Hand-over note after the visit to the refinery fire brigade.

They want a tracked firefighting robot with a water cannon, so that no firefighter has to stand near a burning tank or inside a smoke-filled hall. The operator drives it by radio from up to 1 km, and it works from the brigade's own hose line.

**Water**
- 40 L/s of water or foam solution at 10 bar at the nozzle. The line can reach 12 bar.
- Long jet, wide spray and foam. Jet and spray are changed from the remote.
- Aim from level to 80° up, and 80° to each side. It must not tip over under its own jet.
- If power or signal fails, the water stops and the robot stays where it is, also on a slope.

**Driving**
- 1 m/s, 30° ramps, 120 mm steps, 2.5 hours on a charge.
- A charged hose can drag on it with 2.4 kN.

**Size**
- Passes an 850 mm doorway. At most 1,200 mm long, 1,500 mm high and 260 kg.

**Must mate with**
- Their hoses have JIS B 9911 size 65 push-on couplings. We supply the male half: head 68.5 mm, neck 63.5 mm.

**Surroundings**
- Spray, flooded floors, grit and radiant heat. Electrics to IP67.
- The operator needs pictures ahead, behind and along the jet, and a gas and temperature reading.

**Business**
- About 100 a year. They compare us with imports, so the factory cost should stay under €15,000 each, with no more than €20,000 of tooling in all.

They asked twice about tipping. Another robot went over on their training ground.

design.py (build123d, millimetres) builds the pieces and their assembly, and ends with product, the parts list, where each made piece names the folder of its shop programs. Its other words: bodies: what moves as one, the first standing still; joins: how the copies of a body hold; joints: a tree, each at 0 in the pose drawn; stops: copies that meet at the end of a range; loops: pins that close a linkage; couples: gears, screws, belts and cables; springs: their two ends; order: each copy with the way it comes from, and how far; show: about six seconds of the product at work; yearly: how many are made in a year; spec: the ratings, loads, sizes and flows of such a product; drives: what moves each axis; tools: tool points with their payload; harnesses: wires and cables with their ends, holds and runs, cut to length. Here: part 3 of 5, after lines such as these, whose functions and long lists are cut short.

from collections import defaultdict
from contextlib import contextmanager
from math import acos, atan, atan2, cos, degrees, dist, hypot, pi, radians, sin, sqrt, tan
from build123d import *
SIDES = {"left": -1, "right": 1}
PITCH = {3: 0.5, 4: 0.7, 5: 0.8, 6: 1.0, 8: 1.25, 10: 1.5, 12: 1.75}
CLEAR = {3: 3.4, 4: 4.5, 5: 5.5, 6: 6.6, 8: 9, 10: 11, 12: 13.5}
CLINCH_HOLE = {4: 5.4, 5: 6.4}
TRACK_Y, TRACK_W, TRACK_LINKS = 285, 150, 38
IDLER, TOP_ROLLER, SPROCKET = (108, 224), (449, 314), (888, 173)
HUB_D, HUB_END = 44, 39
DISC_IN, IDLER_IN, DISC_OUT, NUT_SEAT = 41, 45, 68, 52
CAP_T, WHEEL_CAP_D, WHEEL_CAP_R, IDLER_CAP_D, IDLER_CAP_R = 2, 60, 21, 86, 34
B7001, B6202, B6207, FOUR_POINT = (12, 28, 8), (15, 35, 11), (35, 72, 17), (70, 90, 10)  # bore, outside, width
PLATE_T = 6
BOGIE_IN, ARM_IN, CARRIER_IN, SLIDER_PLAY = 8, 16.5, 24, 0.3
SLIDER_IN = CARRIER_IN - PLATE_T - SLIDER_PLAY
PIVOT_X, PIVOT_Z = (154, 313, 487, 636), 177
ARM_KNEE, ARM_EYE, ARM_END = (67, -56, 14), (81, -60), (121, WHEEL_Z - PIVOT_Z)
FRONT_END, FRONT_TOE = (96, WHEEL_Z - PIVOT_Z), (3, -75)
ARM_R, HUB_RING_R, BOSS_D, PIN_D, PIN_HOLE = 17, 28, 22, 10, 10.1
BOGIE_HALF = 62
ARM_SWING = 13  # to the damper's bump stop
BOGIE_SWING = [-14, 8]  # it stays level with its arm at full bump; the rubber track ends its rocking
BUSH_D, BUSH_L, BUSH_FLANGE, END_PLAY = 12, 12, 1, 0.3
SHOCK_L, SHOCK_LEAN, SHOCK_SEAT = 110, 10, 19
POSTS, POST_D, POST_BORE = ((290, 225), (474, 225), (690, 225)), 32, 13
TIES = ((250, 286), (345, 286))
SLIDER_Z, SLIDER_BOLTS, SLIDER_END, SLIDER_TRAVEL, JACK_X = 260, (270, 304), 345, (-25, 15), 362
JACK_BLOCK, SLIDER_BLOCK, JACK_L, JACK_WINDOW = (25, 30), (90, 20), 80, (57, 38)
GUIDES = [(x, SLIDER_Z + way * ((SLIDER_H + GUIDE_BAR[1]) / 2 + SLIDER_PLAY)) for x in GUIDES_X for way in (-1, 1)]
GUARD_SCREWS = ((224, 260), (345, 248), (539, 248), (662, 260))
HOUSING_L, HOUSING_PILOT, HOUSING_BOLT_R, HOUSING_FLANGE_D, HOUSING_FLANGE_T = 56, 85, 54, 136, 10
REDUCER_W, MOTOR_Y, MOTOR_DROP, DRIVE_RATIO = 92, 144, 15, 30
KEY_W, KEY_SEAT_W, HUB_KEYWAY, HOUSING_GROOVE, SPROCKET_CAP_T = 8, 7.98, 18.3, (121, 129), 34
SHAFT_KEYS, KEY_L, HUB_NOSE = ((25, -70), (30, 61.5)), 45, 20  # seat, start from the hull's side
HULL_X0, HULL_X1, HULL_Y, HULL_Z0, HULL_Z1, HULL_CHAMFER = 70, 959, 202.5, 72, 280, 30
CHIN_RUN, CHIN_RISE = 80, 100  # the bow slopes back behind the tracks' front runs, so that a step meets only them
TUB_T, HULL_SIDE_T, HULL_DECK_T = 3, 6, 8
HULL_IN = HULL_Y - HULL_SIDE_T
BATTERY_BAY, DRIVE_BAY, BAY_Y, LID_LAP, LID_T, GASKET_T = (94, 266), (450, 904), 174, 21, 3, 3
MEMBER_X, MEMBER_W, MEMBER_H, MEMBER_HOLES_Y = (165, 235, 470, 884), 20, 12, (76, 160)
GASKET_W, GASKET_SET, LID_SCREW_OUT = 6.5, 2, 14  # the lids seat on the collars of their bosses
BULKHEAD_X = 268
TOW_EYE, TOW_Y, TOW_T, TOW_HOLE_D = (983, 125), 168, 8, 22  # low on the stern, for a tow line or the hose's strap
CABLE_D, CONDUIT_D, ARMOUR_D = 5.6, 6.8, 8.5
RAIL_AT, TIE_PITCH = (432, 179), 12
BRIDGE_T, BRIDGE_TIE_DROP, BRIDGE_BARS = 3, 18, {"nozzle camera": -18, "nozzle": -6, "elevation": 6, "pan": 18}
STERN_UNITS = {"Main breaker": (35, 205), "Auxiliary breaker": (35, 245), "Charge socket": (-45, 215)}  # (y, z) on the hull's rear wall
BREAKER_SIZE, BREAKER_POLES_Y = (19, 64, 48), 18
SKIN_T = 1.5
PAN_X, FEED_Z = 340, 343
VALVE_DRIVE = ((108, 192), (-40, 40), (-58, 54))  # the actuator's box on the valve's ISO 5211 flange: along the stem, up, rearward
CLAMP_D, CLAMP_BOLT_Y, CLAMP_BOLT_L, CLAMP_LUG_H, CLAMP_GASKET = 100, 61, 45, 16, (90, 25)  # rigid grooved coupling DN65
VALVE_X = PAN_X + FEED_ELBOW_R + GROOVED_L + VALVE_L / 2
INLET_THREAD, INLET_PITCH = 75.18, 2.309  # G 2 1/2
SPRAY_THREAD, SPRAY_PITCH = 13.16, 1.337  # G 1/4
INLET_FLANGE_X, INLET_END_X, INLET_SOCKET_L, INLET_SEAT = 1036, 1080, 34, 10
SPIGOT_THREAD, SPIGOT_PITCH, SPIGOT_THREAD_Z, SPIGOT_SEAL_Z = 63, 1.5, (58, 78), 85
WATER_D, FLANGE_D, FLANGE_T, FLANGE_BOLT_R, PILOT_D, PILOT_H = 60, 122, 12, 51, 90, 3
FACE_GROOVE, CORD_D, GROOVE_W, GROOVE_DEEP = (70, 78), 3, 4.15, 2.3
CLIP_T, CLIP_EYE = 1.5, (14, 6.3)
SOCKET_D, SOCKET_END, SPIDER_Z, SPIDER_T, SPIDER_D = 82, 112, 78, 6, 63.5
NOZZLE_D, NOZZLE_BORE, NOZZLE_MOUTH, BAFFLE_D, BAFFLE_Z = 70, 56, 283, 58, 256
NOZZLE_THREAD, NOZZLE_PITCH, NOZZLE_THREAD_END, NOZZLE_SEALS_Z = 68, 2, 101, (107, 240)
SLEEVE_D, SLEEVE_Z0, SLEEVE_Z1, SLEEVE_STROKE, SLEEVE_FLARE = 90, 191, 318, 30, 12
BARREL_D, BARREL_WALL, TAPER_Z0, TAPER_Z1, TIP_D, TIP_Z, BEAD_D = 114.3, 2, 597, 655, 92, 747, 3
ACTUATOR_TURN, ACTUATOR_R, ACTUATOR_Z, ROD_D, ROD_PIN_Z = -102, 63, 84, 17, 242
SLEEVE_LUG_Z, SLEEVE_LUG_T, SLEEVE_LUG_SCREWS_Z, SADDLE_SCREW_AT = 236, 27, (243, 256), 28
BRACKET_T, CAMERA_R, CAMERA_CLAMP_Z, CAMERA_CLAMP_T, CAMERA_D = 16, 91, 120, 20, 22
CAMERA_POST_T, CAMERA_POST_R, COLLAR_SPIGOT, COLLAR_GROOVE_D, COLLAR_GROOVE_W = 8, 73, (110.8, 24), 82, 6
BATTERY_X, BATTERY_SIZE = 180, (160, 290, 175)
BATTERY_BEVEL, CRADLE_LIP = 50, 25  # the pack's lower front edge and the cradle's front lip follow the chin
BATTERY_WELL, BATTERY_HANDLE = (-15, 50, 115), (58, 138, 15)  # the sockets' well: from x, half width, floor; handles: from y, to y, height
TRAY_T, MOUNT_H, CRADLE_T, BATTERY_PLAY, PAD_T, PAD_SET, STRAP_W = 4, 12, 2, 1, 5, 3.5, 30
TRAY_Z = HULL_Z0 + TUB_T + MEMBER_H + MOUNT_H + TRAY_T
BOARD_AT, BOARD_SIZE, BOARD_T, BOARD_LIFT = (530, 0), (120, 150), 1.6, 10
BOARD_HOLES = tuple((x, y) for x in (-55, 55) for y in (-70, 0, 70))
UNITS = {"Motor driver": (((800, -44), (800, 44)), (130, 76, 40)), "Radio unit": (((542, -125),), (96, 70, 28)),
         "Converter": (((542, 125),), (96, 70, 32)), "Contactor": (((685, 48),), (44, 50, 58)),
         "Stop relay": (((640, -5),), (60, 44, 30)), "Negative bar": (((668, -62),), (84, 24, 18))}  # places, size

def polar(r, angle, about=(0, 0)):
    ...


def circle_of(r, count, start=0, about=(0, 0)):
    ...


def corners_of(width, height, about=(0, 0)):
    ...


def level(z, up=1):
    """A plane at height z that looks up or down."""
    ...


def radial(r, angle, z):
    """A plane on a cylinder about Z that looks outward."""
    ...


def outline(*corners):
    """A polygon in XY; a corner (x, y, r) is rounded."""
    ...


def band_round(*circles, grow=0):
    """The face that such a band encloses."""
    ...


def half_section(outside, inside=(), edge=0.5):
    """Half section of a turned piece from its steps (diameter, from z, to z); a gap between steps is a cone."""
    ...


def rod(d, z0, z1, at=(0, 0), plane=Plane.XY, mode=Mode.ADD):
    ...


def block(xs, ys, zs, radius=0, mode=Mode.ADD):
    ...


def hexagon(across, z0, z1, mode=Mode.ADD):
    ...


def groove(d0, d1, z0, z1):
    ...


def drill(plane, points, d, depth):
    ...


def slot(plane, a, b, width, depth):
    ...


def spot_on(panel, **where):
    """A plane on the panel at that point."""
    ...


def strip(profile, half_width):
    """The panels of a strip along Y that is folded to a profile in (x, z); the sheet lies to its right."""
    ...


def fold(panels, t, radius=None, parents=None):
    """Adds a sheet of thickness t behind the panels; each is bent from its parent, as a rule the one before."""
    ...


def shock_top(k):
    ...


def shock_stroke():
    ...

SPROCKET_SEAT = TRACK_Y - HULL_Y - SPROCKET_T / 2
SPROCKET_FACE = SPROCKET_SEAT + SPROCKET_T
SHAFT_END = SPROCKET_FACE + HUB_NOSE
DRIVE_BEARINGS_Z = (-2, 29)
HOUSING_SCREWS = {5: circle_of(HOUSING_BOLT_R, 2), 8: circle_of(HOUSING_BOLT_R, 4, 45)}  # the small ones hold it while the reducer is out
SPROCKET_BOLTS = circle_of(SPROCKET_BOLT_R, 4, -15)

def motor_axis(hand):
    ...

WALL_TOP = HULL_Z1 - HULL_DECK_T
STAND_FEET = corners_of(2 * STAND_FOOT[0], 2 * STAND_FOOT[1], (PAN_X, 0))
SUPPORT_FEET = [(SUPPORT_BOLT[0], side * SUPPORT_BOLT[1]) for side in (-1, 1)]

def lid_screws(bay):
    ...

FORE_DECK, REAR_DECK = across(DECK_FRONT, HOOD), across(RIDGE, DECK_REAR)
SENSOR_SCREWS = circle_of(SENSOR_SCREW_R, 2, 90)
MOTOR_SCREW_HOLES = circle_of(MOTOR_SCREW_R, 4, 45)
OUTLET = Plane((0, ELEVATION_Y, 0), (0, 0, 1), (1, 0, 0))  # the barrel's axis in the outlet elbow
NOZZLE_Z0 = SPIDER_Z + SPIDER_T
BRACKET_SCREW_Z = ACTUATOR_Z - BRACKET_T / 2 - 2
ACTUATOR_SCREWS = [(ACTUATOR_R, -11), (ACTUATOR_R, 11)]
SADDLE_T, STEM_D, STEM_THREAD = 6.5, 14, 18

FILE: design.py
def make_barrel_tip():  # spun apart from the tube and welded to it
    """Spun taper; z runs back from the mouth."""
    steps = [(TIP_D, 0, TIP_Z - TAPER_Z1), (BARREL_D, TIP_Z - TAPER_Z0, TIP_Z - TAPER_Z0)]
    with BuildPart() as tip:
        revolve(half_section(steps, [(d - 2 * BARREL_WALL, *ends) for d, *ends in steps], edge=0), Axis.Z)
    return tip.part


def make_barrel_bead():
    with BuildPart() as bead:
        Torus((TIP_D + BEAD_D) / 2 + 0.05, BEAD_D / 2)
    return bead.part


def saddle(d, half_width):
    """Outline of a bracket that sits on a diameter, with a flat for a screw on each side of its nose."""
    top = polar(d / 2 + SADDLE_T, SADDLE_SCREW_AT)
    tip = polar(7, SADDLE_SCREW_AT + 90, top)
    root = polar((top[1] - half_width) / cos(radians(SADDLE_SCREW_AT)), SADDLE_SCREW_AT - 90, top)
    half = [polar(-12, SADDLE_SCREW_AT, tip), tip, (*root, 5.5), (ACTUATOR_R + 14, half_width, 5)]
    return (outline(*half, *[(x, -y, *r) for x, y, *r in half[::-1]]) - Face(Wire.make_circle(d / 2))).face()


def make_sleeve_lug():
    with BuildPart() as lug:
        extrude(saddle(SLEEVE_D, 13), SLEEVE_LUG_T, dir=(0, 0, 1))
        drill(level(SLEEVE_LUG_T), [(ACTUATOR_R, 0)], ROD_D + 0.25, SLEEVE_LUG_T)
        for way in (-1, 1):
            drill(radial(SLEEVE_D / 2 + SADDLE_T, way * SADDLE_SCREW_AT, -SLEEVE_LUG_Z), [(z, 0) for z in SLEEVE_LUG_SCREWS_Z], CLEAR[4], 8)
        pin = radial(ACTUATOR_R + 14, 0, ROD_PIN_Z - SLEEVE_LUG_Z)
        drill(pin, [(0, 0)], 5, 34)
        drill(pin, [(0, 0)], 5.2, 14)
    return lug.part


def make_actuator_bracket():
    with BuildPart() as bracket:
        extrude(saddle(SOCKET_D, 15), BRACKET_T, dir=(0, 0, 1))
        slot(level(BRACKET_T), (ACTUATOR_R, 0), (ACTUATOR_R + 20, 0), 11, BRACKET_T)
        drill(level(BRACKET_T), ACTUATOR_SCREWS, CLEAR[4], BRACKET_T)
        for way in (-1, 1):
            drill(radial(SOCKET_D / 2 + SADDLE_T, way * SADDLE_SCREW_AT, BRACKET_SCREW_Z - ACTUATOR_Z + BRACKET_T), [(0, 0)], CLEAR[5], 8)
    return bracket.part


def make_spray_actuator():
    """Drawn about its rod, from the face that it stands on; the knob winds it by hand."""
    with BuildPart() as actuator:
        block((-16, 16), (-49, 15), (0, 19), 7)
        for shell in ((0, 9), (10, 19)):  # the halves of the gear case
            block((-17, 17), (-50, 16), shell, 8)
        block((-13, 13), (-15, 15), (19, 106), 5)
        for length in ((19, 27), (28, 98), (99, 105)):  # the tube between its foot and its wiper cap
            block((-14, 14), (-16, 16), length, 6)
        rod(30, 19, 94, (0, -33))
        for can in ((19, 26), (27, 87), (88, 92)):  # the motor's can between its end shields
            rod(32, *can, (0, -33))
        hexagon(9, -17, 0)
        revolve(half_section([(26, -84, -84), (36, -80, -73), (16, -68, -50), (6, -50, -17)], edge=0), Axis.Z)
        drill(level(-66), circle_of(20, 6), 9, 20)
        rod(ROD_D + 0.2, 44, 106, mode=Mode.SUBTRACT)
        drill(level(0, -1), [(0, y) for _, y in ACTUATOR_SCREWS], 4, 13)
    return actuator.part


def make_actuator_rod():
    with BuildPart() as ram:
        revolve(half_section([(ROD_D, 44 + SLEEVE_STROKE, ROD_PIN_Z - ACTUATOR_Z + 8)]), Axis.Z)
        drill(radial(ROD_D / 2, 0, ROD_PIN_Z - ACTUATOR_Z), [(0, 0)], 5.1, ROD_D)
    return ram.part


POST_SCREWS = [(CAMERA_POST_R - 5, CAMERA_CLAMP_T / 2 + z) for z in (-5.5, 5.5)]
CLAMP_TONGUE = CAMERA_POST_T / 2 + 4


def make_camera_post():
    """A fin on the outlet elbow's socket: X runs outward, and Y along the barrel from the clamp's rear face."""
    root, tip = SOCKET_D / 2, CAMERA_POST_R
    with BuildPart() as post:
        extrude(outline((root, -34), (root + 12, -34, 5), (tip, -14, 5), (tip, 30, 4), (tip - 14, 30, 4), (tip - 14, 6, 8), (root + 4, -12), (root, -12)),
                CAMERA_POST_T, dir=(0, 0, 1))
        drill(level(CAMERA_POST_T), POST_SCREWS, 4, CAMERA_POST_T)
    return post.part


def make_camera_clamp():
    """Its tongue is screwed to the side of the post."""
    t, (back, front), face, end = CAMERA_CLAMP_T, (CAMERA_R - 14.5, CAMERA_R + 14.5), CAMERA_POST_T / 2, CAMERA_POST_R - 11
    with BuildPart() as clamp:
        extrude(outline((end, face), (back, face, 3.5), (back, -16.5, 8), (front, -16.5, 8), (front, 14.5, 8), (back + 3, 14.5, 4),
                        (CAMERA_POST_R + 0.5, CLAMP_TONGUE, 3.5), (end, CLAMP_TONGUE)), t, dir=(0, 0, 1))
        drill(level(t), [(CAMERA_R, 0)], CAMERA_D, t)
        drill(Plane.XZ, POST_SCREWS, CLEAR[4], CLAMP_TONGUE)
        drill(Plane.XZ.offset(16.5), [(CAMERA_R, t / 2)], 5, 10)
    return clamp.part


def make_nozzle_camera():
    with BuildPart() as camera:
        revolve(half_section([(10, -32, -25), (21.9, -25, 25)], [(0, -32, 23), (16, 23, 25)], edge=1), Axis.Z)
    return camera.part


# ---------------------------------------------------------------- electrics

TRAY_MOUNTS = [(x, side * y) for x, y in zip(MEMBER_X[2:], MEMBER_HOLES_Y[::-1]) for side in (-1, 1)]
UNIT_FOOT, TERMINAL_H, TIE_MOUNT_H, STUD = 3, 3, 4.5, "ring M6"
SOCKET_SIZES = {STUD: (12, 12), "ferrule": (12, 34), "XT30": (7, 12), "Mini-Fit 4": (12, 12), "JST VH 2": (9, 9), "JST VH 4": (9, 17),
                "JST XH 2": (6, 8), "JST XH 3": (6, 10), "JST XH 4": (6, 13), "JST XH 7": (6, 20), "SMA": (8, 8)}

TERMINALS = {  # kind and place on the top of each unit
    "Motor driver": {"48 V": ("ferrule", -52, 0), "bus": ("JST XH 3", -28, 0), "brake": ("JST VH 2", -8, 0), "sensors": ("JST XH 7", 14, 0),
                     "phases": ("ferrule", 45, 0), "torque off": ("JST XH 2", -18, -24)},
    "Radio unit": {"nose camera": ("JST XH 4", -40, -22), "rear camera": ("JST XH 4", -40, 0), "nozzle camera": ("JST XH 4", -40, 22),
                   "antenna": ("SMA", -15, -10), "serial": ("JST XH 3", 12, 22), "12 V": ("JST VH 2", 32, 10)},
    "Converter": {"12 V": ("JST VH 2", -25, -15), "24 V": ("Mini-Fit 4", 5, 0), "48 V": ("XT30", 35, -10)},
    "Contactor": {"in": (STUD, 11, 13), "out": (STUD, 11, -13), "feed": (STUD, -13, 13), "coil": ("JST XH 2", -13, -10)},
    "Stop relay": {"loop": ("JST XH 2", -22, 12), "contactor": ("JST XH 2", -8, 12), "left": ("JST VH 4", 18, -11), "right": ("JST VH 4", 18, 11)},
    "Negative bar": {"battery": (STUD, -30, 0), "converter": (STUD, 0, 0), "drivers": (STUD, 30, 0)}}


def unit_screws(name):
    return [(way * (UNITS[name][1][0] / 2 + 6), 0) for way in (-1, 1)]


def make_battery():
    length, width, height = BATTERY_SIZE
    front, grip = -length / 2, sum(MEMBER_X[:2]) / 2 - BATTERY_X  # the handles lie between the straps
    with BuildPart() as pack:
        extrude(Plane.XZ * outline((front + BATTERY_BEVEL, 0), (-front, 0), (-front, height), (front, height),
                                   (front, BATTERY_BEVEL * CHIN_RISE / CHIN_RUN)), width / 2, both=True)
        fillet(pack.edges(), 6)
        (x, half, floor), (y0, y1, rise) = BATTERY_WELL, BATTERY_HANDLE
        block((x, length / 2), (-half, half), (floor, height), mode=Mode.SUBTRACT)
        for side in (-1, 1):
            block((grip - 12, grip + 12), (side * y0, side * y1), (height, height + rise))
            block((grip - 28, grip + 28), (side * (y0 + 3), side * (y1 - 3)), (height - rise, height + rise - 3), mode=Mode.SUBTRACT)
    return pack.part


def make_battery_cradle():
    half, off, slope = BATTERY_SIZE[0] / 2, CRADLE_T + BATTERY_PLAY, atan2(CHIN_RISE, CHIN_RUN)
    rear, front = half + off, BATTERY_BEVEL - half + CRADLE_T / tan(slope) - off / sin(slope)
    with BuildPart() as cradle:
        fold(strip([(rear, CRADLE_LIP), (rear, 0), (front, 0), (front - CRADLE_LIP / tan(slope), CRADLE_LIP)], BATTERY_SIZE[1] / 2 - 8), CRADLE_T)
    return cradle.part


def make_battery_pad():
    with BuildPart() as pad:
        block((-130, 130), (-STRAP_W / 2, STRAP_W / 2), (0, PAD_T))
    return pad.part


def make_battery_strap():
    half, height, toe = BATTERY_SIZE[1] / 2 + BATTERY_PLAY, CRADLE_T + BATTERY_SIZE[2] + PAD_SET, MEMBER_HOLES_Y[1] + 11
    with BuildPart() as strap:
        fold(strip([(toe, 0), (half, 0), (half, height), (-half, height), (-half, 0), (-toe, 0)], STRAP_W / 2), 2)
        drill(level(2), [(side * MEMBER_HOLES_Y[1], 0) for side in (-1, 1)], 7.5, 2)
    return strap.part


def make_electronics_tray():
    half = [(456, 171, 6), (604, 171, 6), (604, 88, 6), (897, 88, 6)]
    with BuildPart() as tray:
        extrude(outline(*half, *[(x, -y, r) for x, y, r in half[::-1]]), TRAY_T)
        drill(level(TRAY_T), TRAY_MOUNTS, 7.5, TRAY_T)
        drill(level(TRAY_T), [(BOARD_AT[0] + x, BOARD_AT[1] + y) for x, y in BOARD_HOLES], 3, TRAY_T)
        drill(level(TRAY_T), [(x + dx, y) for name in UNITS for x, y in UNITS[name][0] for dx, _ in unit_screws(name)], 4, TRAY_T)
    return tray.part


def make_control_board():
    length, width = BOARD_SIZE
    with BuildPart() as board:
        block((-length / 2, length / 2), (-width / 2, width / 2), (0, BOARD_T))
        drill(level(BOARD_T), BOARD_HOLES, 3.2, BOARD_T)
    return board.part


def make_board_spacer():
    with BuildPart() as spacer:
        hexagon(5.5, 0, BOARD_LIFT)
        rod(3, -6, 0)
        drill(level(BOARD_LIFT), [(0, 0)], 3, 7)
    return spacer.part


def make_rubber_mount():
    with BuildPart() as mount:
        revolve(half_section([(6, -10, 0), (20, 0, MOUNT_H)], [(0, -10, MOUNT_H - 8), (6, MOUNT_H - 8, MOUNT_H)], edge=0), Axis.Z)
    return mount.part


def make_unit(name):
    """A boxed unit on the tray, with a foot at each end and its terminals on top"""
    length, width, height = UNITS[name][1]
    with BuildPart() as unit:
        block((-length / 2, length / 2), (-width / 2, width / 2), (0, height), 4)
        block((-length / 2 - 11, length / 2 + 11), (-11, 11), (0, UNIT_FOOT), 3)
        drill(level(UNIT_FOOT), unit_screws(name), CLEAR[4], UNIT_FOOT)
        for kind, x, y in TERMINALS[name].values():
            w, h = SOCKET_SIZES[kind]
            block((x - w / 2, x + w / 2), (y - h / 2, y + h / 2), (height, height + TERMINAL_H), 1.5)
            if kind == STUD:
                rod(6, height, height + 14, (x, y))
    return unit.part


def make_tie_mount():
    with BuildPart() as mount:
        block((-9.5, 9.5), (-9.5, 9.5), (0, 1.5), 2)
        block((-5, 5), (-3, 3), (1.5, TIE_MOUNT_H))
        block((-2.5, 2.5), (-3, 3), (1.5, 3.2), mode=Mode.SUBTRACT)
    return mount.part


def make_conduit_clip():
    with BuildPart() as clip:
        extrude(band_round((0, 0, 4.75), (0, 8, 4.75)), CLIP_T)
        rod(ARMOUR_D + 2 * CLIP_T + 0.5, -5, 5, CLIP_EYE, Plane.YZ)
        rod(ARMOUR_D, -5, 5, CLIP_EYE, Plane.YZ, mode=Mode.SUBTRACT)
        drill(level(CLIP_T), [(0, 0)], CLEAR[5], CLIP_T)
    return clip.part


def make_cable_bridge():
    """Comb on the stand's flange, to whose bars the monitor's cables are tied"""
    with BuildPart() as comb:
        block((-32, 32), (-BRIDGE_TIE_DROP - 10, 0), (0, BRIDGE_T), 3)
        for x in {bar + way * TIE_PITCH / 2 for bar in BRIDGE_BARS.values() for way in (-1, 1)}:
            slot(level(BRIDGE_T), (x, -BRIDGE_TIE_DROP - 3), (x, 3 - BRIDGE_TIE_DROP), 5, BRIDGE_T)
    return comb.part


def panel_unit(front, thread, behind, lens=None):
    """A round unit that stands on a panel at z = 0, its threaded barrel through the panel."""
    top = front[-1][2]
    with BuildPart() as unit:
        revolve(half_section([(thread, -behind, 0), *front], lens and [(0, -behind, top - 1), (lens, top - 1, top)]), Axis.Z)
    return unit.part


def make_headlamp():
    case = panel_unit([(56, 0, 4)], 48, 40, lens=50)
    with BuildPart() as lamp:
        add(case)
        with Locations(*[(*p, 1) for p in [(0, 0), *circle_of(16, 6)]]):
            Cone(3, 7.5, 4, mode=Mode.SUBTRACT)
    return lamp.part


def make_range_sensor():
    return panel_unit([(36, 0, 3)], 30, 45, lens=30)


def make_nose_camera():
    return panel_unit([(26, 0, 3)], 22, 35, lens=14)


def make_sounder():
    return panel_unit([(40, 0, 24)], 22, 16)


def make_stop_button():
    return panel_unit([(30, 0, 8), (20, 8, 16), (40, 16, 25), (30, 30, 30)], 22, 40)


def make_charge_socket():
    return panel_unit([(32, 0, 4), (28, 4, 16)], 22, 25)


def make_breaker():
    width, length, depth = BREAKER_SIZE
    with BuildPart() as breaker:
        block((-width / 2, width / 2), (-length / 2, length / 2), (-TUB_T - depth, -TUB_T), 2)
        revolve(half_section([(16, -TUB_T, 9), (4, 9, 9), (7, 26, 28)]), Axis.Z)
    return breaker.part


def make_beacon():
    case = panel_unit([(27, 0, 46), (28, 46, 58)], 22, 18)
    with BuildPart() as beacon:
        add(case)
        with Locations((0, 0, 58)):
            Sphere(13.4)
    return beacon.part


def make_antenna_socket():
    return panel_unit([(21, 0, 14), (16, 14, 26)], 16, 14)


def make_dust_cap():
    with BuildPart() as cover:
        revolve(half_section([(19, 0, 14)], [(16, 0, 12.5), (0, 12.5, 14)]), Axis.Z)
    return cover.part


def make_antenna():
    with BuildPart() as whip:
        revolve(half_section([(20, 0, 18), (16, 22, 58), (11, 60, 72), (5, 76, 90), (2, 92, 150), (4, 151, 163), (2, 164, 215), (3.5, 216, 225)],
                             [(16, 0, 13), (0, 13, 225)], edge=0), Axis.Z)
    return whip.part


def make_gas_probe():
    with BuildPart() as probe:
        revolve(half_section([(14, -14, 0), (46, 0, 4), (18, 4, 24), (36, 24, 24), (43, 30, 43), (48, 44, 47), (43, 48, 78), (35, 84, 97),
                              (61, 97, 125)], edge=1), Axis.Z)
        for z in (54, 66):
            groove(41, 44, z, z + 1.5)
        groove(60, 61, 119, 120)  # the rain cap's lid
        drill(level(4), SENSOR_SCREWS, CLEAR[4], 4)
    return probe.part


def make_rear_camera():
    with BuildPart() as camera:
        revolve(half_section([(20, -20, 0), (52, 0, 2), (45, 8, 8), (22, 8, 12), (27, 12, 29)], [(0, -20, 28), (18, 28, 29)], edge=1), Axis.Z)
        groove(26, 27, 22, 23)  # the lens ring
        drill(level(8), SENSOR_SCREWS, CLEAR[4], 8)
    return camera.part


# ---------------------------------------------------------------- standard parts

WASHERS = {("Washer", 8): (8.4, 16, 1.6), ("Washer", 12): (13, 24, 2.5), ("Bonded washer", 5): (5.7, 10, 1), ("Bonded washer", 8): (8.7, 14, 1)}
ACROSS_FLATS = {4: 7, 8: 13, 10: 16, 12: 18, 16: 20, 22: 27, 30: 36, 48: 55}


def make_cap_screw(size, length):
    head, key = {3: (5.5, 2.5), 4: (7, 3), 5: (8.5, 4), 6: (10, 5), 8: (13, 6), 10: (16, 8), 12: (18, 10)}[size]
    with BuildPart() as screw:
        revolve(half_section([(size, -length, 0), (head, 0, size - 0.4), (head - 0.8, size, size)], edge=0), Axis.Z)
        hexagon(key, 0.45 * size, size, mode=Mode.SUBTRACT)
    return screw.part


def make_button_screw(size, length):
    head, key = {4: (7.6, 2.5), 5: (9.5, 3), 6: (10.5, 4)}[size]
    top = 0.55 * size
    with BuildPart() as screw:
        revolve(half_section([(size, -length, 0), (head, 0, 0.2 * top), (0.82 * head, 0.65 * top, 0.65 * top), (1.25 * key, top, top)], edge=0), Axis.Z)
        hexagon(key, 0.4 * top, top, mode=Mode.SUBTRACT)
    return screw.part


def make_hex_bolt(size, length):
    with BuildPart() as bolt:
        rod(size, -length, 0)
        hexagon(ACROSS_FLATS[size], 0, {4: 2.8, 8: 5.3, 10: 6.4}[size])
    return bolt.part


def make_set_screw(size, length):
    with BuildPart() as screw:
        rod(size, -length, 0)
        hexagon(size / 2, -2.5, 0, mode=Mode.SUBTRACT)
    return screw.part


def make_shoulder_screw(length):
    with BuildPart() as screw:
        revolve(half_section([(8, -length - 13, -length), (PIN_D - 0.02, -length, 0), (16, 0, 7)], edge=0.3), Axis.Z)
        hexagon(5, 3, 7, mode=Mode.SUBTRACT)
    return screw.part


def make_lock_nut(size):
    flats, top = {8: (6.8, 9.2), 10: (8.4, 11.4), 12: (10.8, 14.4)}[size]
    with BuildPart() as nut:
        hexagon(ACROSS_FLATS[size], 0, flats)
        rod(0.9 * ACROSS_FLATS[size], flats, top)
        drill(level(top), [(0, 0)], size, top)
    return nut.part


def make_thin_nut(size):
    with BuildPart() as nut:
        hexagon(ACROSS_FLATS[size], 0, 5)
        drill(level(5), [(0, 0)], size, 5)
    return nut.part


def make_washer(kind, size):
    bore, outside, t = WASHERS[kind, size]
    with BuildPart() as washer:
        rod(outside, 0, t)
        drill(level(t), [(0, 0)], bore, t)
    return washer.part


def make_weld_stud():
    with BuildPart() as stud:
        revolve(half_section([(9, 0, 1), (8, 1, 20)], edge=0), Axis.Z)
    return stud.part


def make_membrane_vent():
    with BuildPart() as vent:
        revolve(half_section([(16, -8, 0), (19, 0, 9)]), Axis.Z)
        hexagon(20, 0, 4)
    return vent.part


def make_clinch_nut(size):
    with BuildPart() as nut:
        revolve(half_section([(CLINCH_HOLE[size], -0.9, 0), ({4: 7.9, 5: 8.7}[size], 0, 2)], [(size, -0.9, 2)], edge=0), Axis.Z)
    return nut.part


def make_bearing_ring(sizes, outer):
    bore, outside, width = sizes
    race = bore + 0.32 * (outside - bore)
    rows = ((0, 0, 0.25), (3, 0.4, 0.6), (0, 0.75, 1)) if bore > 25 else ((0, 0, 1),)
    with BuildPart() as ring:
        balls = [(race + 0.1 * outer + rise, a * width, b * width) for rise, a, b in rows]
        revolve(half_section(*(([(outside, 0, width)], balls) if outer else (balls, [(bore, 0, width)])), edge=0), Axis.Z)
        chamfer(ring.edges().filter_by(GeomType.CIRCLE).group_by(SortBy.RADIUS)[-1 if outer else 0], 0.3)
    return ring.part


def make_o_ring(bore):
    with BuildPart() as ring:
        Torus((bore + CORD_D) / 2, CORD_D / 2)
    return ring.part


def make_key(width, height, length):
    with BuildPart() as key:
        extrude(band_round((width / 2, 0, width / 2), (length - width / 2, 0, width / 2)), height)
    return key.part


def make_circlip():
    with BuildPart() as clip:
        revolve(half_section([(78, 0, 2.5)], [(67, 0, 2.5)], edge=0), Axis.Z)
        block((30, 42), (-3, 3), (0, 2.5), mode=Mode.SUBTRACT)
    return clip.part


def make_spring_pin(length):
    with BuildPart() as pin:
        revolve(half_section([(3, -length / 2, length / 2)], edge=0.3), Axis.Z)
    return pin.part


def make_cable_gland(bore):
    with BuildPart() as gland:
        revolve(half_section([(16, -8, 0), (15.2, 0, 5.5), (21.2, 5.5, 19), (15.2, 25, 25)], edge=0), Axis.Z)
        hexagon(19, 0, 3.5)
        drill(level(25), [(0, 0)], bore, 33)
    return gland.part


# ---------------------------------------------------------------- list of pieces

STEEL, STAINLESS, ALU, CAST_ALU, SHEET_ALU = ("mild steel S235", "stainless steel 304", "aluminium 6061-T6", "aluminium A356",
                                              "aluminium 5052-H32")
RED, MONITOR_RED, BLACK, CHARCOAL = "#c9302c paint", "#b3231c paint", "#1b1b1d paint", "#333438 paint"
ANODISED, BRIGHT, ZINC, RUBBER = "#19191b anodised", "stainless steel", "zinc steel", "black rubber"
PIECES = {}


def thread(male, d, start, end, pitch=None, plane=Plane.XY, at=(0, 0)):
    ends = [tuple(plane.from_local_coords((*at, z))) for z in (start, end)]
    return {"male": male, "d": d, "pitch": pitch or PITCH[d], "from": ends[0], "to": ends[1]}


def tapped(plane, points, size, depth):
    return [thread(False, size, 0, -depth, plane=plane, at=p) for p in points]


def made(material, finish, *names, **more):
    for name in names:
        PIECES[name] = {"folder": name.lower().replace(" ", "_"), "material": material, "finish": finish, **more}


def bought(what, finish, **grams_and_more):
    return {"bought": what, "finish": finish, **grams_and_more}


made(STAINLESS, BLACK, "Hull tub", "Hull side", "Hull deck", "Bulkhead", "Cross member", "Battery cradle", "Cable rail", "Lid boss", "Post boss",
     "Tow eye")
made(SHEET_ALU, BLACK, "Battery lid", "Drive lid")
made(SHEET_ALU, "aluminium", "Electronics tray")
made(SHEET_ALU, ANODISED, "Wheel cap", "Idler cap")
made("rubber EPDM", RUBBER, "Inlet washer")
made("foam", RUBBER, "Battery lid gasket", "Drive lid gasket", "Battery pad")  # closed-cell EPDM
made(STEEL, BLACK, "Carrier plate", "Carrier post", "Carrier spacer", "Guard standoff", "Jack block", "Guide bar", "Slider block",
     "Arm plate", "Bogie plate", "Arm boss", "Bogie boss", "Wheel hub", "Rear hub", "Bogie hub", "Bearing housing")
made("structural steel S355", BLACK, "Slider plate", "Bogie arm plate", "Front arm plate")
made("alloy steel 42CrMo4", BLACK, "Sprocket hub")
made(ALU, ANODISED, "Wheel disc", "Idler disc", "Sprocket cap", "Inlet nipple", "Inlet coupling", "Release ring", "Nozzle body", "Spray sleeve",
     "Baffle", "Foam collar", "Sleeve lug", "Actuator bracket", "Camera clamp", "Seal carrier", "Worm cap")
made("steel C45", CHARCOAL, "Sprocket")
made("steel C45", "blackened steel", "Worm gear", "Motor pinion")
made("alloy steel 42CrMo4", "blackened steel", "Drive shaft")
made("spring steel", BLACK, "Suspension spring")
made(STEEL, RED, "Side guard", "Guard rib", "Body deck", "Deck hatch", "Left body side", "Right body side", "Left shoulder", "Right shoulder", "Body tail",
     "Antenna shelf", "Sounder bracket")
made(STEEL, BLACK, "Left cheek", "Right cheek")
made(STEEL, CHARCOAL, "Rear cover", "Cover rib", "Left tower side", "Right tower side", "Tower front", "Tower back")
made(STAINLESS, BRIGHT, "Wheel axle", "Shaft washer", "Battery strap", "Feed pipe", "Spray boss", "Stand flange", "Stand leg", "Pipe support", "Gauge boss",
     "Grooved nipple", "Inlet socket", "Shaft coupling", "Handwheel shaft", "Spider", "Baffle stem", "Foam barrel", "Barrel tip",
     "Barrel bead", "Cable bridge")
made(ALU, MONITOR_RED, "Riser", "Riser foot", "Gear box base", "Gear box cover", "Shaft lug", "Camera post")
made(STAINLESS, MONITOR_RED, "Swivel sleeve")
made(CAST_ALU, MONITOR_RED, "Swivel housing", "Return bend", "Return loop", "Outlet elbow")
made("phosphor bronze", "bronze", "Worm wheel", "Worm wheel top")
made("stainless steel 420", BRIGHT, "Worm")
made("FR4", "green plastic", "Control board")

PIECES["Inlet socket"]["threads"] = [thread(False, INLET_THREAD, INLET_SOCKET_L, 15, INLET_PITCH)]
PIECES["Inlet nipple"]["threads"] = [thread(True, INLET_THREAD, 31, 12.5, INLET_PITCH), thread(False, SPIGOT_THREAD, *SPIGOT_THREAD_Z[::-1], SPIGOT_PITCH)]
PIECES["Inlet coupling"]["threads"] = [thread(True, SPIGOT_THREAD, SPIGOT_THREAD_Z[1] - 3, SPIGOT_THREAD_Z[0], SPIGOT_PITCH)]
PIECES["Outlet elbow"]["threads"] = [thread(False, NOZZLE_THREAD, NOZZLE_THREAD_END, NOZZLE_Z0, NOZZLE_PITCH, OUTLET)]
PIECES["Nozzle body"]["threads"] = [thread(True, NOZZLE_THREAD, NOZZLE_THREAD_END - 3, NOZZLE_Z0, NOZZLE_PITCH)]
PIECES["Baffle stem"]["threads"] = [thread(True, 10, BAFFLE_Z + 3, BAFFLE_Z + STEM_THREAD),
                                    thread(True, 10, NOZZLE_Z0 - 3, NOZZLE_Z0 - STEM_THREAD - 2)]
PIECES["Jack block"]["threads"] = tapped(radial(JACK_BLOCK[0] / 2, 0, 0), [(0, 0)], 10, JACK_BLOCK[0])
PIECES["Baffle"]["threads"] = [thread(False, 10, BAFFLE_Z, BAFFLE_Z + STEM_THREAD + 3)]

REDUCER = "right-angle hypoid reducer 30:1, 180 N m, hollow shaft 25"
DRIVE_MOTOR = "brushless motor 48 V 1000 W 3000 rpm 3.2 N m with Hall sensors and encoder"
GEAR_MOTOR = "planetary gear motor 24 V 45 W 105 rpm 2.8 N m, IP67, suppressed"
ENCODER = "multi-turn absolute encoder 36 mm, CANopen, 24 V, IP67, blind hollow shaft 6"
ACTUATOR = "linear actuator 24 V 20 W 500 N, stroke 30, self-locking, with end switches, potentiometer and hand knob, IP67"
DAMPER = "coil-over damper 110 mm eye to eye, with bump stop"
VALVE = ("grooved-end butterfly valve DN65 (76.1) PN16, EPDM seal, with on-off actuator 24 V 15 W 30 N m, 15 s, CANopen, "
         "capacitor return that shuts it without power, IP67")
PIECES |= {
    "Track": bought("rubber track belt 150 x 60 x 38, aramid cord, flame retardant", "#2b2a28 rubber", material="rubber CR", grams=8000),
    "Damper body": bought(DAMPER, BLACK, material="steel", grams=170),
    "Damper rod": bought(DAMPER, BLACK, material="steel", grams=110),
    "Pivot bush": bought("flanged sintered bronze bush 10 x 12 x 12, oiled", "bronze", material="sintered bronze"),
    "Shaft seal": bought("double-lip shaft seal 35 x 62 x 7", RUBBER, material="rubber NBR", grams=20),
    "Worm seal": bought("shaft seal 10 x 16 x 4", RUBBER, material="rubber FKM", grams=1),
    **{f"{side.title()} reducer": bought(REDUCER, "aluminium", material="aluminium A380", grams=3600,
                                        threads=tapped(level(-HULL_SIDE_T), circle_of(HOUSING_BOLT_R, 4, 45), 8, 18)
                                        + tapped(motor_axis(hand), corners_of(72, 72), 6, 14)) for side, hand in SIDES.items()},
    "Reducer output": bought(REDUCER, "steel", material="steel", grams=1600),
    "Reducer input": bought(REDUCER, "steel", material="steel", grams=40),
    "Drive motor": bought(DRIVE_MOTOR, BLACK, material="aluminium", grams=3300, threads=tapped(level(185), circle_of(36, 3), 4, 12)),
    "Drive motor rotor": bought(DRIVE_MOTOR, "steel", material="steel", grams=1500),
    "Drive brake": bought("spring-applied holding brake 48 V 20 W 6 N m", ZINC, material="steel", grams=800),
    "Feed elbow": bought("butt-weld elbow 90 degrees DN65 76.1 x 3, short radius", BRIGHT, material=STAINLESS),
    "Cooling nozzle": bought("wide full-cone spray nozzle 150 degrees, G 1/4, with strainer", "brass", material="brass CW617N",
                             threads=[thread(True, SPRAY_THREAD, 0, -9, SPRAY_PITCH)]),
    "Water valve": bought(VALVE, BLACK, material="ductile iron", grams=3200),
    "Coupling half": bought("housing half of a rigid grooved pipe clamp DN65 (76.1), 20 bar", MONITOR_RED, material="ductile iron"),
    "Coupling gasket": bought("lip gasket for a grooved pipe joint DN65 (76.1)", RUBBER, material="rubber EPDM"),
    "Coupling bolt": bought("cup square bolt DIN 603 M10 x 45, A2", BRIGHT, material=STAINLESS, threads=[thread(True, 10, 26 - CLAMP_BOLT_L, -CLAMP_BOLT_L)]),
    "Valve disc": bought(VALVE, BRIGHT, material=STAINLESS, grams=350),
    "Pressure sensor": bought("pressure transmitter 0-16 bar, 24 V, 4-20 mA, G 1/4 with seal, moulded lead, IP67", BRIGHT, material=STAINLESS, grams=55,
                              threads=[thread(True, SPRAY_THREAD, 0, -10, SPRAY_PITCH)]),
    "Stop pin": bought("ISO2338 6x16", BRIGHT, material=STAINLESS),
    "Stop screw": bought("dog point set screw DIN 915 M8 x 16, A4, with locking patch", BRIGHT, material="stainless steel 316",
                         threads=[thread(True, 8, 0, -FLANGE_T)]),
    "Gear motor": bought(GEAR_MOTOR, BLACK, material="aluminium", grams=850, threads=tapped(Plane.XY, MOTOR_SCREW_HOLES, 4, 12)),
    "Gear motor shaft": bought(GEAR_MOTOR, "steel", material="steel", grams=20),
    "Encoder": bought(ENCODER, BLACK, material="aluminium", grams=120),
    "Encoder hub": bought(ENCODER, BRIGHT, material=STAINLESS, grams=6),
    "Handwheel": bought("two-spoke handwheel 110 with folding handle, steel hub, bore 10", "black plastic", material="PA6-GF30", grams=150),
    "Grease nipple": bought("grease nipple DIN 71412 A M6", BRIGHT, material=STAINLESS, threads=[thread(True, 6, 0, -6)]),
    "Spray actuator": bought(ACTUATOR, "aluminium", material="aluminium", grams=560,
                             threads=tapped(level(0, -1), [(0, y) for _, y in ACTUATOR_SCREWS], 4, 13)),
    "Actuator rod": bought(ACTUATOR, BRIGHT, material=STAINLESS, grams=80),
    "Nozzle camera": bought("bullet camera 22 mm, 12 V 1 W, IP68", BRIGHT, material=STAINLESS, grams=70),
    "Battery": bought("lithium battery 48 V 45 Ah, 13S, with protection board, short-circuit cut-off, thermistor, two handles, "
                      "SB175 socket fused at 125 A and XT60 charging socket fused at 15 A",
                      "blue plastic", material="ABS V0", grams=13500),
    "Motor driver": bought("brushless motor driver 48 V 50 A, current limited, with screw terminals, RS-485, brake output and safe torque off",
                           "aluminium", material="aluminium", grams=550),
    "Radio unit": bought("COFDM radio for data and four video channels on one antenna port, 12 V 8 W, 1200 m, with camera supply", "aluminium", material="aluminium", grams=250),
    "Converter": bought("DC-DC converter 48 V to 24 V 12 A and 12 V 3 A, current limited", "aluminium", material="aluminium", grams=400),
    "Contactor": bought("DC contactor 48 V 100 A, coil 24 V 3 W, with precharge circuit", "black plastic", material="PBT-GF30 V0", grams=220),
    "Stop relay": bought("relay module with four forcibly guided make contacts 48 V DC 2 A, coil 24 V 1 W, varistors across the contacts",
                         "black plastic", material="PBT-GF30 V0", grams=80),
    "Negative bar": bought("insulated bus bar, three M6 studs, 150 A", "black plastic", material="PBT-GF30 V0", grams=90),
    "Rubber mount": bought("rubber buffer 20 x 12, M6 stud and M6 socket", RUBBER, material="rubber NR", grams=16,
                           threads=[thread(True, 6, 0, -10), thread(False, 6, MOUNT_H, MOUNT_H - 8)]),
    "Board spacer": bought("hexagon spacer M3 x 10, male and female", "brass", material="brass C360",
                           threads=[thread(True, 3, 0, -6), thread(False, 3, BOARD_LIFT, BOARD_LIFT - 7)]),
    "Headlamp": bought("LED lamp 24 V 50 W, IP68, M48 barrel", "chrome", material="aluminium", grams=180, threads=[thread(True, 48, 0, -40, 1.5)]),
    "Range sensor": bought("ultrasonic range sensor M30, 24 V, NPN, IP67", "white plastic", material="PBT-GF30", grams=70,
                           threads=[thread(True, 30, 0, -45, 1.5)]),
    "Nose camera": bought("flush camera M22, 12 V 1 W, IP68", BLACK, material="aluminium", grams=40, threads=[thread(True, 22, 0, -35, 1.5)]),
    "Sounder": bought("panel sounder 24 V 1 W 100 dB, IP67", "black plastic", material="PC", grams=45, threads=[thread(True, 22, 0, -16, 1.5)]),
    "Stop button": bought("latching emergency stop button 22 mm, normally closed, 24 V 3 A, IP67", "red plastic", material="PC", grams=60,
                          threads=[thread(True, 22, 0, -40, 1.5)]),
    "Charge socket": bought("charging socket 60 V 15 A with cap, IP67", "black plastic", material="PA6-GF30", grams=35,
                            threads=[thread(True, 22, 0, -25, 1.5)]),
    **{name: bought(f"hydraulic-magnetic circuit breaker and switch 80 V DC {amps} A, time-lag, sealed toggle, IP68", "black plastic",
                    material="PBT-GF30 V0", grams=110, threads=[thread(True, 16, 9, -TUB_T, 1.058)])
       for name, amps in (("Main breaker", 80), ("Auxiliary breaker", 10))},
    "Beacon": bought("LED alarm beacon 24 V 1 W, IP67", "#9c2018 plastic", material="PC", grams=40, threads=[thread(True, 22, 0, -18, 1.5)]),
    "Antenna socket": bought("type N bulkhead socket, IP67", "chrome", material="brass C360", grams=40,
                             threads=[thread(True, 16, 0, -14, 1.058), thread(True, 16, 14, 26, 1.058)]),
    "Antenna": bought("whip antenna with type N plug", "chrome", material=STAINLESS, grams=70, threads=[thread(False, 16, 0, 13, 1.058)]),
    "Dust cap": bought("type N dust cap", "black plastic", material="PA6", threads=[thread(False, 16, 0, 12.5, 1.058)]),
    "Gas probe": bought("gas, temperature and humidity probe, 24 V 2 W, CAN, IP67", BLACK, material="aluminium", grams=320),
    "Rear camera": bought("flange camera 12 V 1 W, IP68", BLACK, material="aluminium", grams=70),
    "Circlip": bought("circlip DIN 471 70 x 2.5", "blackened steel", material="spring steel", flexible=True),
    "Cable gland": bought("GLAND M16", "black plastic"),
    "Conduit gland": bought("GLAND M16", "black plastic"),
    "Conduit clip": bought("P-clip 9 mm, M5", BRIGHT, material=STAINLESS),
    "Edge trim": bought("rubber edge trim for 1.5 mm sheet, grommet strip", RUBBER, material="rubber EPDM"),
    "Guard screw": bought("ISO7380 M5x10 A2 with thread lock", "blackened steel", material=STAINLESS),
    "Weld stud": bought("weld stud ISO 13918 PT M8 x 20", BRIGHT, material=STAINLESS, threads=[thread(True, 8, 20, 1.5)]),
    "Membrane vent": bought("pressure equalising membrane vent M16 x 1.5, IP68", BRIGHT, material=STAINLESS, grams=18,
                            threads=[thread(True, 16, 0, -8, 1.5)]),
    "Tie mount": bought("self-adhesive cable tie mount 19 x 19", "black plastic", material="PA6"),
    "Tie bridge": bought("weld-on cable tie base 19 x 19", RED, material=STEEL),
}
for name, sizes in (("Worm", B7001), ("Wheel", B6202), ("Drive", B6207), ("Swivel", FOUR_POINT)):
    what = {B7001: "sealed angular contact ball bearing 7001-2RS 12 x 28 x 8", B6202: "sealed ball bearing 6202-2RS 15 x 35 x 11",
            B6207: "sealed ball bearing 6207-2RS 35 x 72 x 17", FOUR_POINT: "sealed four-point contact thin-section ball bearing 70 x 90 x 10"}[sizes]
    PIECES |= {f"{name} bearing {ring} ring": bought(what, "steel", material="bearing steel 100Cr6") for ring in ("outer", "inner")}
for length in (45, 60):
    PIECES[f"Shoulder screw 10x{length}"] = bought(f"shoulder screw ISO 7379 10 x {length}, M8", ZINC, material="alloy steel 42CrMo4",
                                                   threads=[thread(True, 8, -length, -length - 13)])
for size, pitch in ((16, 1.058), (22, 1.5), (30, 1.5), (48, 1.5)):
    PIECES[f"Panel nut M{size}"] = bought(f"panel nut {size} x {pitch}", BRIGHT, material=STAINLESS, threads=[thread(False, size, 0, 5, pitch)])
for size in ("8x7x45", "6x4x36"):
    PIECES[f"Key {size}"] = bought(f"parallel key DIN 6885 {size}", "steel", material="steel C45")
for length in (16, 24):
    PIECES[f"Spring pin 3x{length}"] = bought(f"spring pin ISO 8752 3 x {length}", BRIGHT, material="stainless spring steel 301")
for bore in (63, 65, 71, 75, 122):
    PIECES[f"O-ring {bore}x3"] = bought(f"ORING {bore}x3", RUBBER, material="rubber NBR")


# ---------------------------------------------------------------- where each copy goes, on which body, and in what order

PLACES, BODIES = defaultdict(list), defaultdict(list, hull=[])
JOINS, JOINTS, STOPS, LOOPS, COUPLES, SPRINGS, DRIVES, ORDER = [], [], [], [], [], [], [], []
BENCH = [ORDER]
OVER, UP, DOWN = Rot(X=180), (0, 0, 1), (0, 0, -1)
SIDE_VIEW = Plane.XZ.location


def point(at, *local):
    return [round(v, 3) for v in (at * Pos(*local)).position]


def way(at, *local):
    return [round(v, 6) for v in (at * Pos(*(local or UP))).position - at.position]


def place(piece, at, body="hull"):
    PLACES[piece].append(at)
    BODIES[body].append(f"{piece}-{len(PLACES[piece])}")
    return BODIES[body][-1]


def step(copies, comes=None, travel=40, **more):
    moves = {"from": list(comes), "travel": travel} if comes and BENCH[-1] and "path" not in more else {}
    BENCH[-1].append({"put": list(copies), **moves, **more})


def put_all(piece, places, body="hull", comes=UP, travel=40, **more):
    """Copies that go in at one step; they come from a direction in their own coordinates."""
    copies = [place(piece, at, body) for at in places]
    step(copies, comes and way(places[0], *comes), travel, **more)
    return copies


def put(piece, at=Location(), body="hull", comes=UP, travel=40, **more):
    return put_all(piece, [at], body, comes, travel, **more)[0]


@contextmanager
def group(name, comes=None, travel=100, **more):
    """What is put inside is built on the bench, and then goes in as one."""
    BENCH.append([])
    yield
    steps = BENCH.pop()
    BENCH[-1].append({"group": name, "steps": steps})
    step(["@" + name], comes, travel, **more)


def join(how, first, *others):
    JOINS.extend([other, first, how] for other in others)


def hinge(name, on, at, moves=None, **more):
    JOINTS.append({"name": name, "type": "hinge", "on": on, "moves": moves or name, "at": point(at), "axis": way(at), **more})


def screws(kind, size, length, at, points=((0, 0),), body="hull", **more):
    piece = f"{kind} M{size}x{length}"
    standard = {"Cap screw": "ISO4762", "Button screw": "ISO7380", "Hex bolt": "ISO4017", "Set screw": "ISO4026"}[kind]
    PIECES[piece] = bought(f"{standard} M{size}x{length} A2 with thread lock", BRIGHT, material=STAINLESS)
    return put_all(piece, [at * Pos(*p) for p in points], body, travel=length + 2, **more)


def nuts(kind, size, at, points=((0, 0),), body="hull", travel=22, **more):
    piece = f"{kind} M{size}"
    PIECES[piece] = bought({"Lock nut": "ISO7040", "Thin nut": "ISO4035", "Clinch nut": "CLINCH"}[kind] + f" M{size}", BRIGHT, material=STAINLESS)
    return put_all(piece, [at * Pos(*p) for p in points], body, travel=travel, **more)


def washers(kind, size, at, points=((0, 0),)):
    """Gives the place on top of them."""
    bore, outside, t = WASHERS[kind, size]
    what = f"ISO7089 M{size}" if kind == "Washer" else f"bonded sealing washer {bore} x {outside} x {t}, steel ring with NBR lip"
    PIECES[f"{kind} M{size}"] = bought(what, BRIGHT, material=STAINLESS)
    put_all(f"{kind} M{size}", [at * Pos(*p) for p in points], travel=22)
    return at * Pos(Z=t)


def clinch(sheet, size, spots):
    """Clinch nuts on the inside of the skin, behind spots on its outside."""
    for spot in spots:
        join("press", sheet, *nuts("Clinch nut", size, spot * Pos(Z=-SKIN_T) * OVER, travel=4))


def bearing(name, at, outer_body, inner_body, travel=40):
    rings = place(f"{name} bearing outer ring", at, outer_body), place(f"{name} bearing inner ring", at, inner_body)
    step(rings, way(at), travel)
    return rings


def through_panel(piece, at, size, behind, t=SKIN_T, then=()):
    put(piece, at, travel=behind + 3)
    put(f"Panel nut M{size}", at * Pos(Z=-t) * OVER, comes=None, path=[way(at, 0, 0, -behind), *then])


def plates(piece, at, inner, body):
    """Places a pair of plates about the middle of the track, and gives the two copies."""
    return [place(piece, at * Pos(Z=z), body) for z in (inner, -inner - PLATE_T)]


def weld_between(piece, at, inner, body, bosses):
    pair = plates(piece, at, inner, body)
    for plate, comes in zip(pair, (UP, DOWN)):
        step([plate], way(at, *comes), 130)
        join("weld", plate, *bosses)
    return pair


def build_hull():
    tub = put("Hull tub")
    floor = HULL_Z0 + TUB_T
    members = put_all("Cross member", [Pos(x, 0, floor) for x in MEMBER_X], travel=220)
    join("weld", tub, *members)
    join("weld", put("Battery cradle", Pos(BATTERY_X, 0, floor + MEMBER_H), travel=220), *members[:2])
    wall = put("Bulkhead", Plane.YZ.offset(BULKHEAD_X).location, comes=(0, 1, 0), travel=220)
    sides = []
    for side, s in SIDES.items():
        with group(f"{side} hull side", (0, s, 0)):
            sides.append(put("Hull side", Pos(Y=HULL_Y if s > 0 else -HULL_IN) * SIDE_VIEW))
            seats = [Plane((x, s * HULL_Y, z), (1, 0, 0), (0, s, 0)).location for x, z in POSTS]
            join("weld", sides[-1], *put_all("Post boss", seats, comes=DOWN))
    join("weld", put("Cable rail", Pos(RAIL_AT[0], 0, RAIL_AT[1]), travel=130), *sides)
    with group("hull deck", UP):
        deck = put("Hull deck", Pos(Z=WALL_TOP))
        join("weld", deck, *put_all("Lid boss", [Pos(*p, HULL_Z1 + GASKET_SET) for bay in (BATTERY_BAY, DRIVE_BAY) for p in lid_screws(bay)]))
        join("weld", deck, *put_all("Weld stud", [Pos(*p, HULL_Z1) for p in STAND_FEET + SUPPORT_FEET]))
    join("weld", tub, wall, deck, *sides)  # TIG, tight all round
    join("weld", deck, *sides)
    join("weld", wall, *sides)
    join("weld", tub, *put_all("Tow eye", [Pos(Y=s * TOW_Y + TOW_T / 2) * SIDE_VIEW for s in SIDES.values()], comes=(1, 0, 0)))


def build_wheel(side, name, on, at, kind="Wheel", turn=0):
    """Axle, two bearings, two discs and their caps, in a hub that is welded to the body."""
    name = f"{side} {name}"
    axle = put("Wheel axle", at, name, travel=110)
    for end in (at * Rot(Z=turn), at * Rot(Z=turn) * OVER):
        outer, inner = bearing("Wheel", end * Pos(Z=HUB_END - B6202[2]), on, name, 45)
        wheel = put(f"{kind} disc", end, name)
        nuts("Lock nut", 12, end * Pos(Z=NUT_SEAT), body=name)
        put(f"{kind} cap", end * Pos(Z=DISC_OUT), name)
        screws("Button screw", 4, 8, end * Pos(Z=DISC_OUT + CAP_T), circle_of(WHEEL_CAP_R if kind == "Wheel" else IDLER_CAP_R, 4), name)
    hinge(name, on, at)
    number = list(SIDES).index(side) + 1
    COUPLES.append({"follows": name, "drive": f"{side} drive", "between": [wheel, f"Sprocket-{number}"], "belt": f"Track-{number}"})


def bushes(boss, at, between, body):
    for end in (at, at * OVER):
        join("press", boss, put("Pivot bush", end * Pos(Z=between - END_PLAY - BUSH_FLANGE), body))


def pin(at, s, half, body="hull"):
    """A shoulder screw from the outside, and its nut."""
    at = at * OVER if s > 0 else at
    put(f"Shoulder screw 10x{2 * half:.0f}", at * Pos(Z=half), body, travel=2 * half + 16)
    nuts("Lock nut", 8, at * OVER * Pos(Z=half), body=body, travel=15)

def build_arm(side, k, middle):
    s, arm, pivot = SIDES[side], f"{side} arm {k + 1}", middle * Pos(PIVOT_X[k], PIVOT_Z)
    plate, wheels = (("Front arm plate", {1: FRONT_TOE, 2: FRONT_END}), ("Bogie arm plate", {}), ("Arm plate", {5: ARM_END}),
                     ("Arm plate", {6: ARM_END}))[k]
    turns = {1: 23, 2: 10, 3: 8, 4: 17, 5: 45, 6: 67}
    hinge(arm, "hull", pivot, range=[0, ARM_SWING])
    eye = pivot * Pos(*ARM_EYE) * Rot(Z=-SHOCK_LEAN) * Rot(X=-90)
    top, damper, ram = eye * Pos(Z=SHOCK_L), f"{side} damper {k + 1}", f"{side} damper rod {k + 1}"
    with group(arm, DOWN, 200):
        bosses = [place("Arm boss", pivot, arm), *[place("Rear hub" if n == 6 else "Wheel hub", pivot * Pos(*p), arm) for n, p in wheels.items()]]
        step(bosses)
        weld_between(plate, pivot, ARM_IN, arm, bosses)
        bushes(bosses[0], pivot, CARRIER_IN, arm)
        if not wheels:
            bogie, centre = f"{side} bogie", pivot * Pos(*ARM_END)
            hubs = {3: centre * Pos(X=-BOGIE_HALF), 4: centre * Pos(X=BOGIE_HALF)}
            hinge(bogie, arm, centre, range=BOGIE_SWING, after={arm: ARM_SWING}, holds_by="load")
            with group(bogie, DOWN):
                bosses = [place("Bogie boss", centre, bogie), *[place("Bogie hub", at, bogie) for at in hubs.values()]]
                step(bosses)
                weld_between("Bogie plate", centre, BOGIE_IN, bogie, bosses)
                bushes(bosses[0], centre, ARM_IN, bogie)
                for n, at in hubs.items():
                    build_wheel(side, f"wheel {n}", bogie, at, turn=turns[n])
            pin(centre, s, ARM_IN + PLATE_T, arm)
        with group(f"{side} shock absorber {k + 1}", way(eye), 60):
            plunger = put("Damper rod", eye, ram)
            spring = put("Suspension spring", eye * Pos(Z=SHOCK_SEAT), travel=55)
            tube = put("Damper body", top * OVER, damper, DOWN, 55)
        pin(pivot * Pos(*ARM_EYE), s, ARM_IN + PLATE_T, arm)
        for n, p in wheels.items():
            build_wheel(side, f"wheel {n}", arm, pivot * Pos(*p), turn=turns[n])
    pin(pivot, s, CARRIER_IN + PLATE_T)
    pin(middle * Pos(*shock_top(k)), s, CARRIER_IN + PLATE_T)
    hinge(damper, "hull", middle * Pos(*shock_top(k)))
    JOINTS.append({"name": ram, "type": "slide", "on": damper, "moves": ram, "at": point(eye), "axis": way(eye),
                   "range": [0, round(shock_stroke(), 1)]})
    LOOPS.append({"between": [ram, arm], "at": point(eye), "axis": way(pivot)})
    SPRINGS.append({"copy": spring, "from": [ram, point(eye, 0, 0, SHOCK_SEAT)], "to": [damper, point(top, 0, 0, -SHOCK_SEAT)]})
    STOPS.append({"joint": arm, "at": ARM_SWING, "between": [plunger, tube]})


def build_running_gear(side):
    s = SIDES[side]
    middle = Pos(Y=s * TRACK_Y) * SIDE_VIEW
    outward = lambda p, y: Plane((p[0], s * y, p[1]), (1, 0, 0), (0, s, 0)).location
    outside, inside = TRACK_Y + CARRIER_IN + PLATE_T, TRACK_Y - CARRIER_IN - PLATE_T

    def tie(p):
        screws("Cap screw", 10, 75, outward(p, outside))
        nuts("Lock nut", 10, outward(p, inside) * OVER)

    with group(f"{side} running gear", (0, s, 0)):
        jack = middle * Pos(JACK_X + JACK_BLOCK[0] / 2, SLIDER_Z)
        bosses = [*[place("Carrier post", outward(p, HULL_Y)) for p in POSTS], place("Wheel hub", middle * Pos(*TOP_ROLLER)),
                  place("Jack block", jack), *[place("Guide bar", middle * Pos(*p)) for p in GUIDES]]
        step(bosses)
        pair = weld_between("Carrier plate", middle, CARRIER_IN, "hull", bosses)
        join("weld", pair[s > 0], *put_all("Guard standoff", [outward(p, outside) for p in GUARD_SCREWS]))
        for p in TIES:
            put("Carrier spacer", middle * Pos(*p), comes=(0, 1, 0))
            tie(p)
        build_wheel(side, "top roller", "hull", middle * Pos(*TOP_ROLLER))
        for k in (3, 2, 1, 0):
            build_arm(side, k, middle)
        with group(f"{side} idler", (-1, 0, 0), 220):
            # The jack screw sets the slider through SLIDER_TRAVEL between its guide bars, and two bolts lock it; it is counted with the hull
            bosses = [place("Wheel hub", middle * Pos(*IDLER)), place("Slider block", middle * Pos(SLIDER_END - SLIDER_BLOCK[0] / 2, SLIDER_Z))]
            step(bosses)
            weld_between("Slider plate", middle, SLIDER_IN, "hull", bosses)
            build_wheel(side, "idler", "hull", middle * Pos(*IDLER), "Idler")
        rearward = Plane((0, s * TRACK_Y, SLIDER_Z), (0, 0, 1), (1, 0, 0)).location
        with group(f"{side} jack screw", (1, 0, 0), 70):
            screws("Hex bolt", 10, JACK_L, rearward * Pos(Z=SLIDER_END + JACK_L))
            nuts("Thin nut", 10, rearward * Pos(Z=JACK_X + JACK_BLOCK[0] + 5) * OVER, travel=JACK_L)
        for x in SLIDER_BOLTS:
            tie((x, SLIDER_Z))
    for p in POSTS:
        screws("Cap screw", 12, 130, washers("Washer", 12, outward(p, outside)))


def drive_frames(side):
    s = SIDES[side]
    at = Plane((SPROCKET[0], s * HULL_Y, SPROCKET[1]), (1, 0, 0), (0, s, 0)).location
    return at, at * motor_axis(s).location


def build_drive(side):
    s, drive, rotor = SIDES[side], f"{side} drive", f"{side} rotor"
    at, motor = drive_frames(side)
    key = lambda d, start: at * radial(d / 2 - 4, 0, start).location
    with group(f"{side} bearing unit", (0, s, 0), 120):
        housing = put("Bearing housing", at)
        with group(f"{side} drive shaft", (0, -s, 0), 130):
            shaft = put("Drive shaft", at, drive)
            for end in (at * Pos(Z=DRIVE_BEARINGS_Z[0] + B6207[2]) * OVER, at * Pos(Z=DRIVE_BEARINGS_Z[1])):
                join("press", shaft, bearing("Drive", end, "hull", drive, 110)[1])
            for seat in SHAFT_KEYS:
                join("press", shaft, put(f"Key 8x7x{KEY_L}", key(*seat), drive))
        join("press", housing, put("Shaft seal", at * Pos(Z=HOUSING_L - 8), travel=70))
        put("O-ring 122x3", at * Pos(Z=GROOVE_DEEP / 2), comes=DOWN, travel=100)
    flange = at * Pos(Z=HOUSING_FLANGE_T)
    screws("Cap screw", 5, 16, washers("Bonded washer", 5, flange, HOUSING_SCREWS[5]), HOUSING_SCREWS[5])
    with group(f"{side} gear motor", path=[[0, -s * 88, 0], [-60, 0, 0], [0, 0, 220]]):
        put(f"{side.title()} reducer", at)
        output, pinion = place("Reducer output", at, drive), place("Reducer input", motor, rotor)
        BENCH[-1][-1]["put"] += [output, pinion]
        by = [place("Drive motor", motor), place("Drive motor rotor", motor, rotor)]
        step(by, way(motor))
        screws("Cap screw", 6, 20, motor * Pos(Z=10), corners_of(72, 72))
        put("Drive brake", motor * Pos(Z=185))
        screws("Cap screw", 4, 40, motor * Pos(Z=217), circle_of(36, 3))
    screws("Cap screw", 8, 30, washers("Bonded washer", 8, flange, HOUSING_SCREWS[8]), HOUSING_SCREWS[8])
    put("Sprocket hub", at, drive, travel=60)
    put("Shaft washer", at * Pos(Z=SHAFT_END - 0.5), drive)
    screws("Hex bolt", 10, 25, at * Pos(Z=SHAFT_END + 3.5), body=drive)
    put("Sprocket", at * Pos(Z=SPROCKET_SEAT), drive, travel=60)
    put("Sprocket cap", at * Pos(Z=SPROCKET_FACE), drive)
    screws("Cap screw", 8, 55, at * Pos(Z=SPROCKET_FACE + SPROCKET_CAP_T - 8), SPROCKET_BOLTS, drive)
    hinge(drive, "hull", Pos(Y=s * TRACK_Y) * SIDE_VIEW * Pos(*SPROCKET))
    hinge(rotor, "hull", motor * Pos(Z=90))
    COUPLES.append({"follows": rotor, "drive": drive, "ratio": DRIVE_RATIO, "between": [pinion, output], "unit": True})
    DRIVES.append({"joint": drive, "by": by, "rated": 86, "peak": 170, "speed": 600, "brake": True})


REAR_WALL = {name: Plane((HULL_X1, *at), (0, 0, 1), (1, 0, 0)).location for name, at in STERN_UNITS.items()}
MEMBER_TOP = HULL_Z0 + TUB_T + MEMBER_H
BOARD = Pos(*BOARD_AT, TRAY_Z + BOARD_LIFT)
LID_TOP = HULL_Z1 + GASKET_SET + LID_T
GLAND_COPIES, TIE_COPIES = {}, {}
TIE_MOUNTS = {  # on what, and where: X lies along the cable
    **{f"charging {k}": (on, Plane(spot, (1, 0, 0), (0, 1, 0)).location) for k, (on, spot) in enumerate((
        ("Hull side-1", (555, -HULL_IN, 245)), ("Hull side-1", (738, -HULL_IN, 252)), ("Left reducer-1", (852, REDUCER_W + 8 - HULL_IN, 222))), 1)},
    "nose": ("Water valve-1", Pos(VALVE_X - 25, 160, FEED_Z + VALVE_DRIVE[1][1]) * Rot(Z=-45)),
    **{name: ("Drive lid-1", Pos(x, y, LID_TOP) * Rot(Z=turn)) for name, x, y, turn in (
        ("tower", 625, 85, 0), ("rear camera", 590, -90, 0), ("tail", 615, 130, 0), ("tail branch", 700, 130, 0), ("alarm", 780, -70, 90),
        ("antenna", 620, -125, 0), ("nose camera", 470, -168, 0))}}
BODY_TIES = {f"{side} {name}": spot_on(panel, x=x, y=s * y).location * Pos(Z=-SKIN_T) * OVER for side, s in SIDES.items()
             for name, panel, x, y in (("front", FORE_DECK, 230, 85), ("middle", FORE_DECK, 300, 96), ("rear", FORE_DECK, 395, 100))}


def tie_mounts(on):
    for name, (host, at) in TIE_MOUNTS.items():
        if host == on:
            TIE_COPIES[name] = put("Tie mount", at)
            join("glue", on, TIE_COPIES[name])
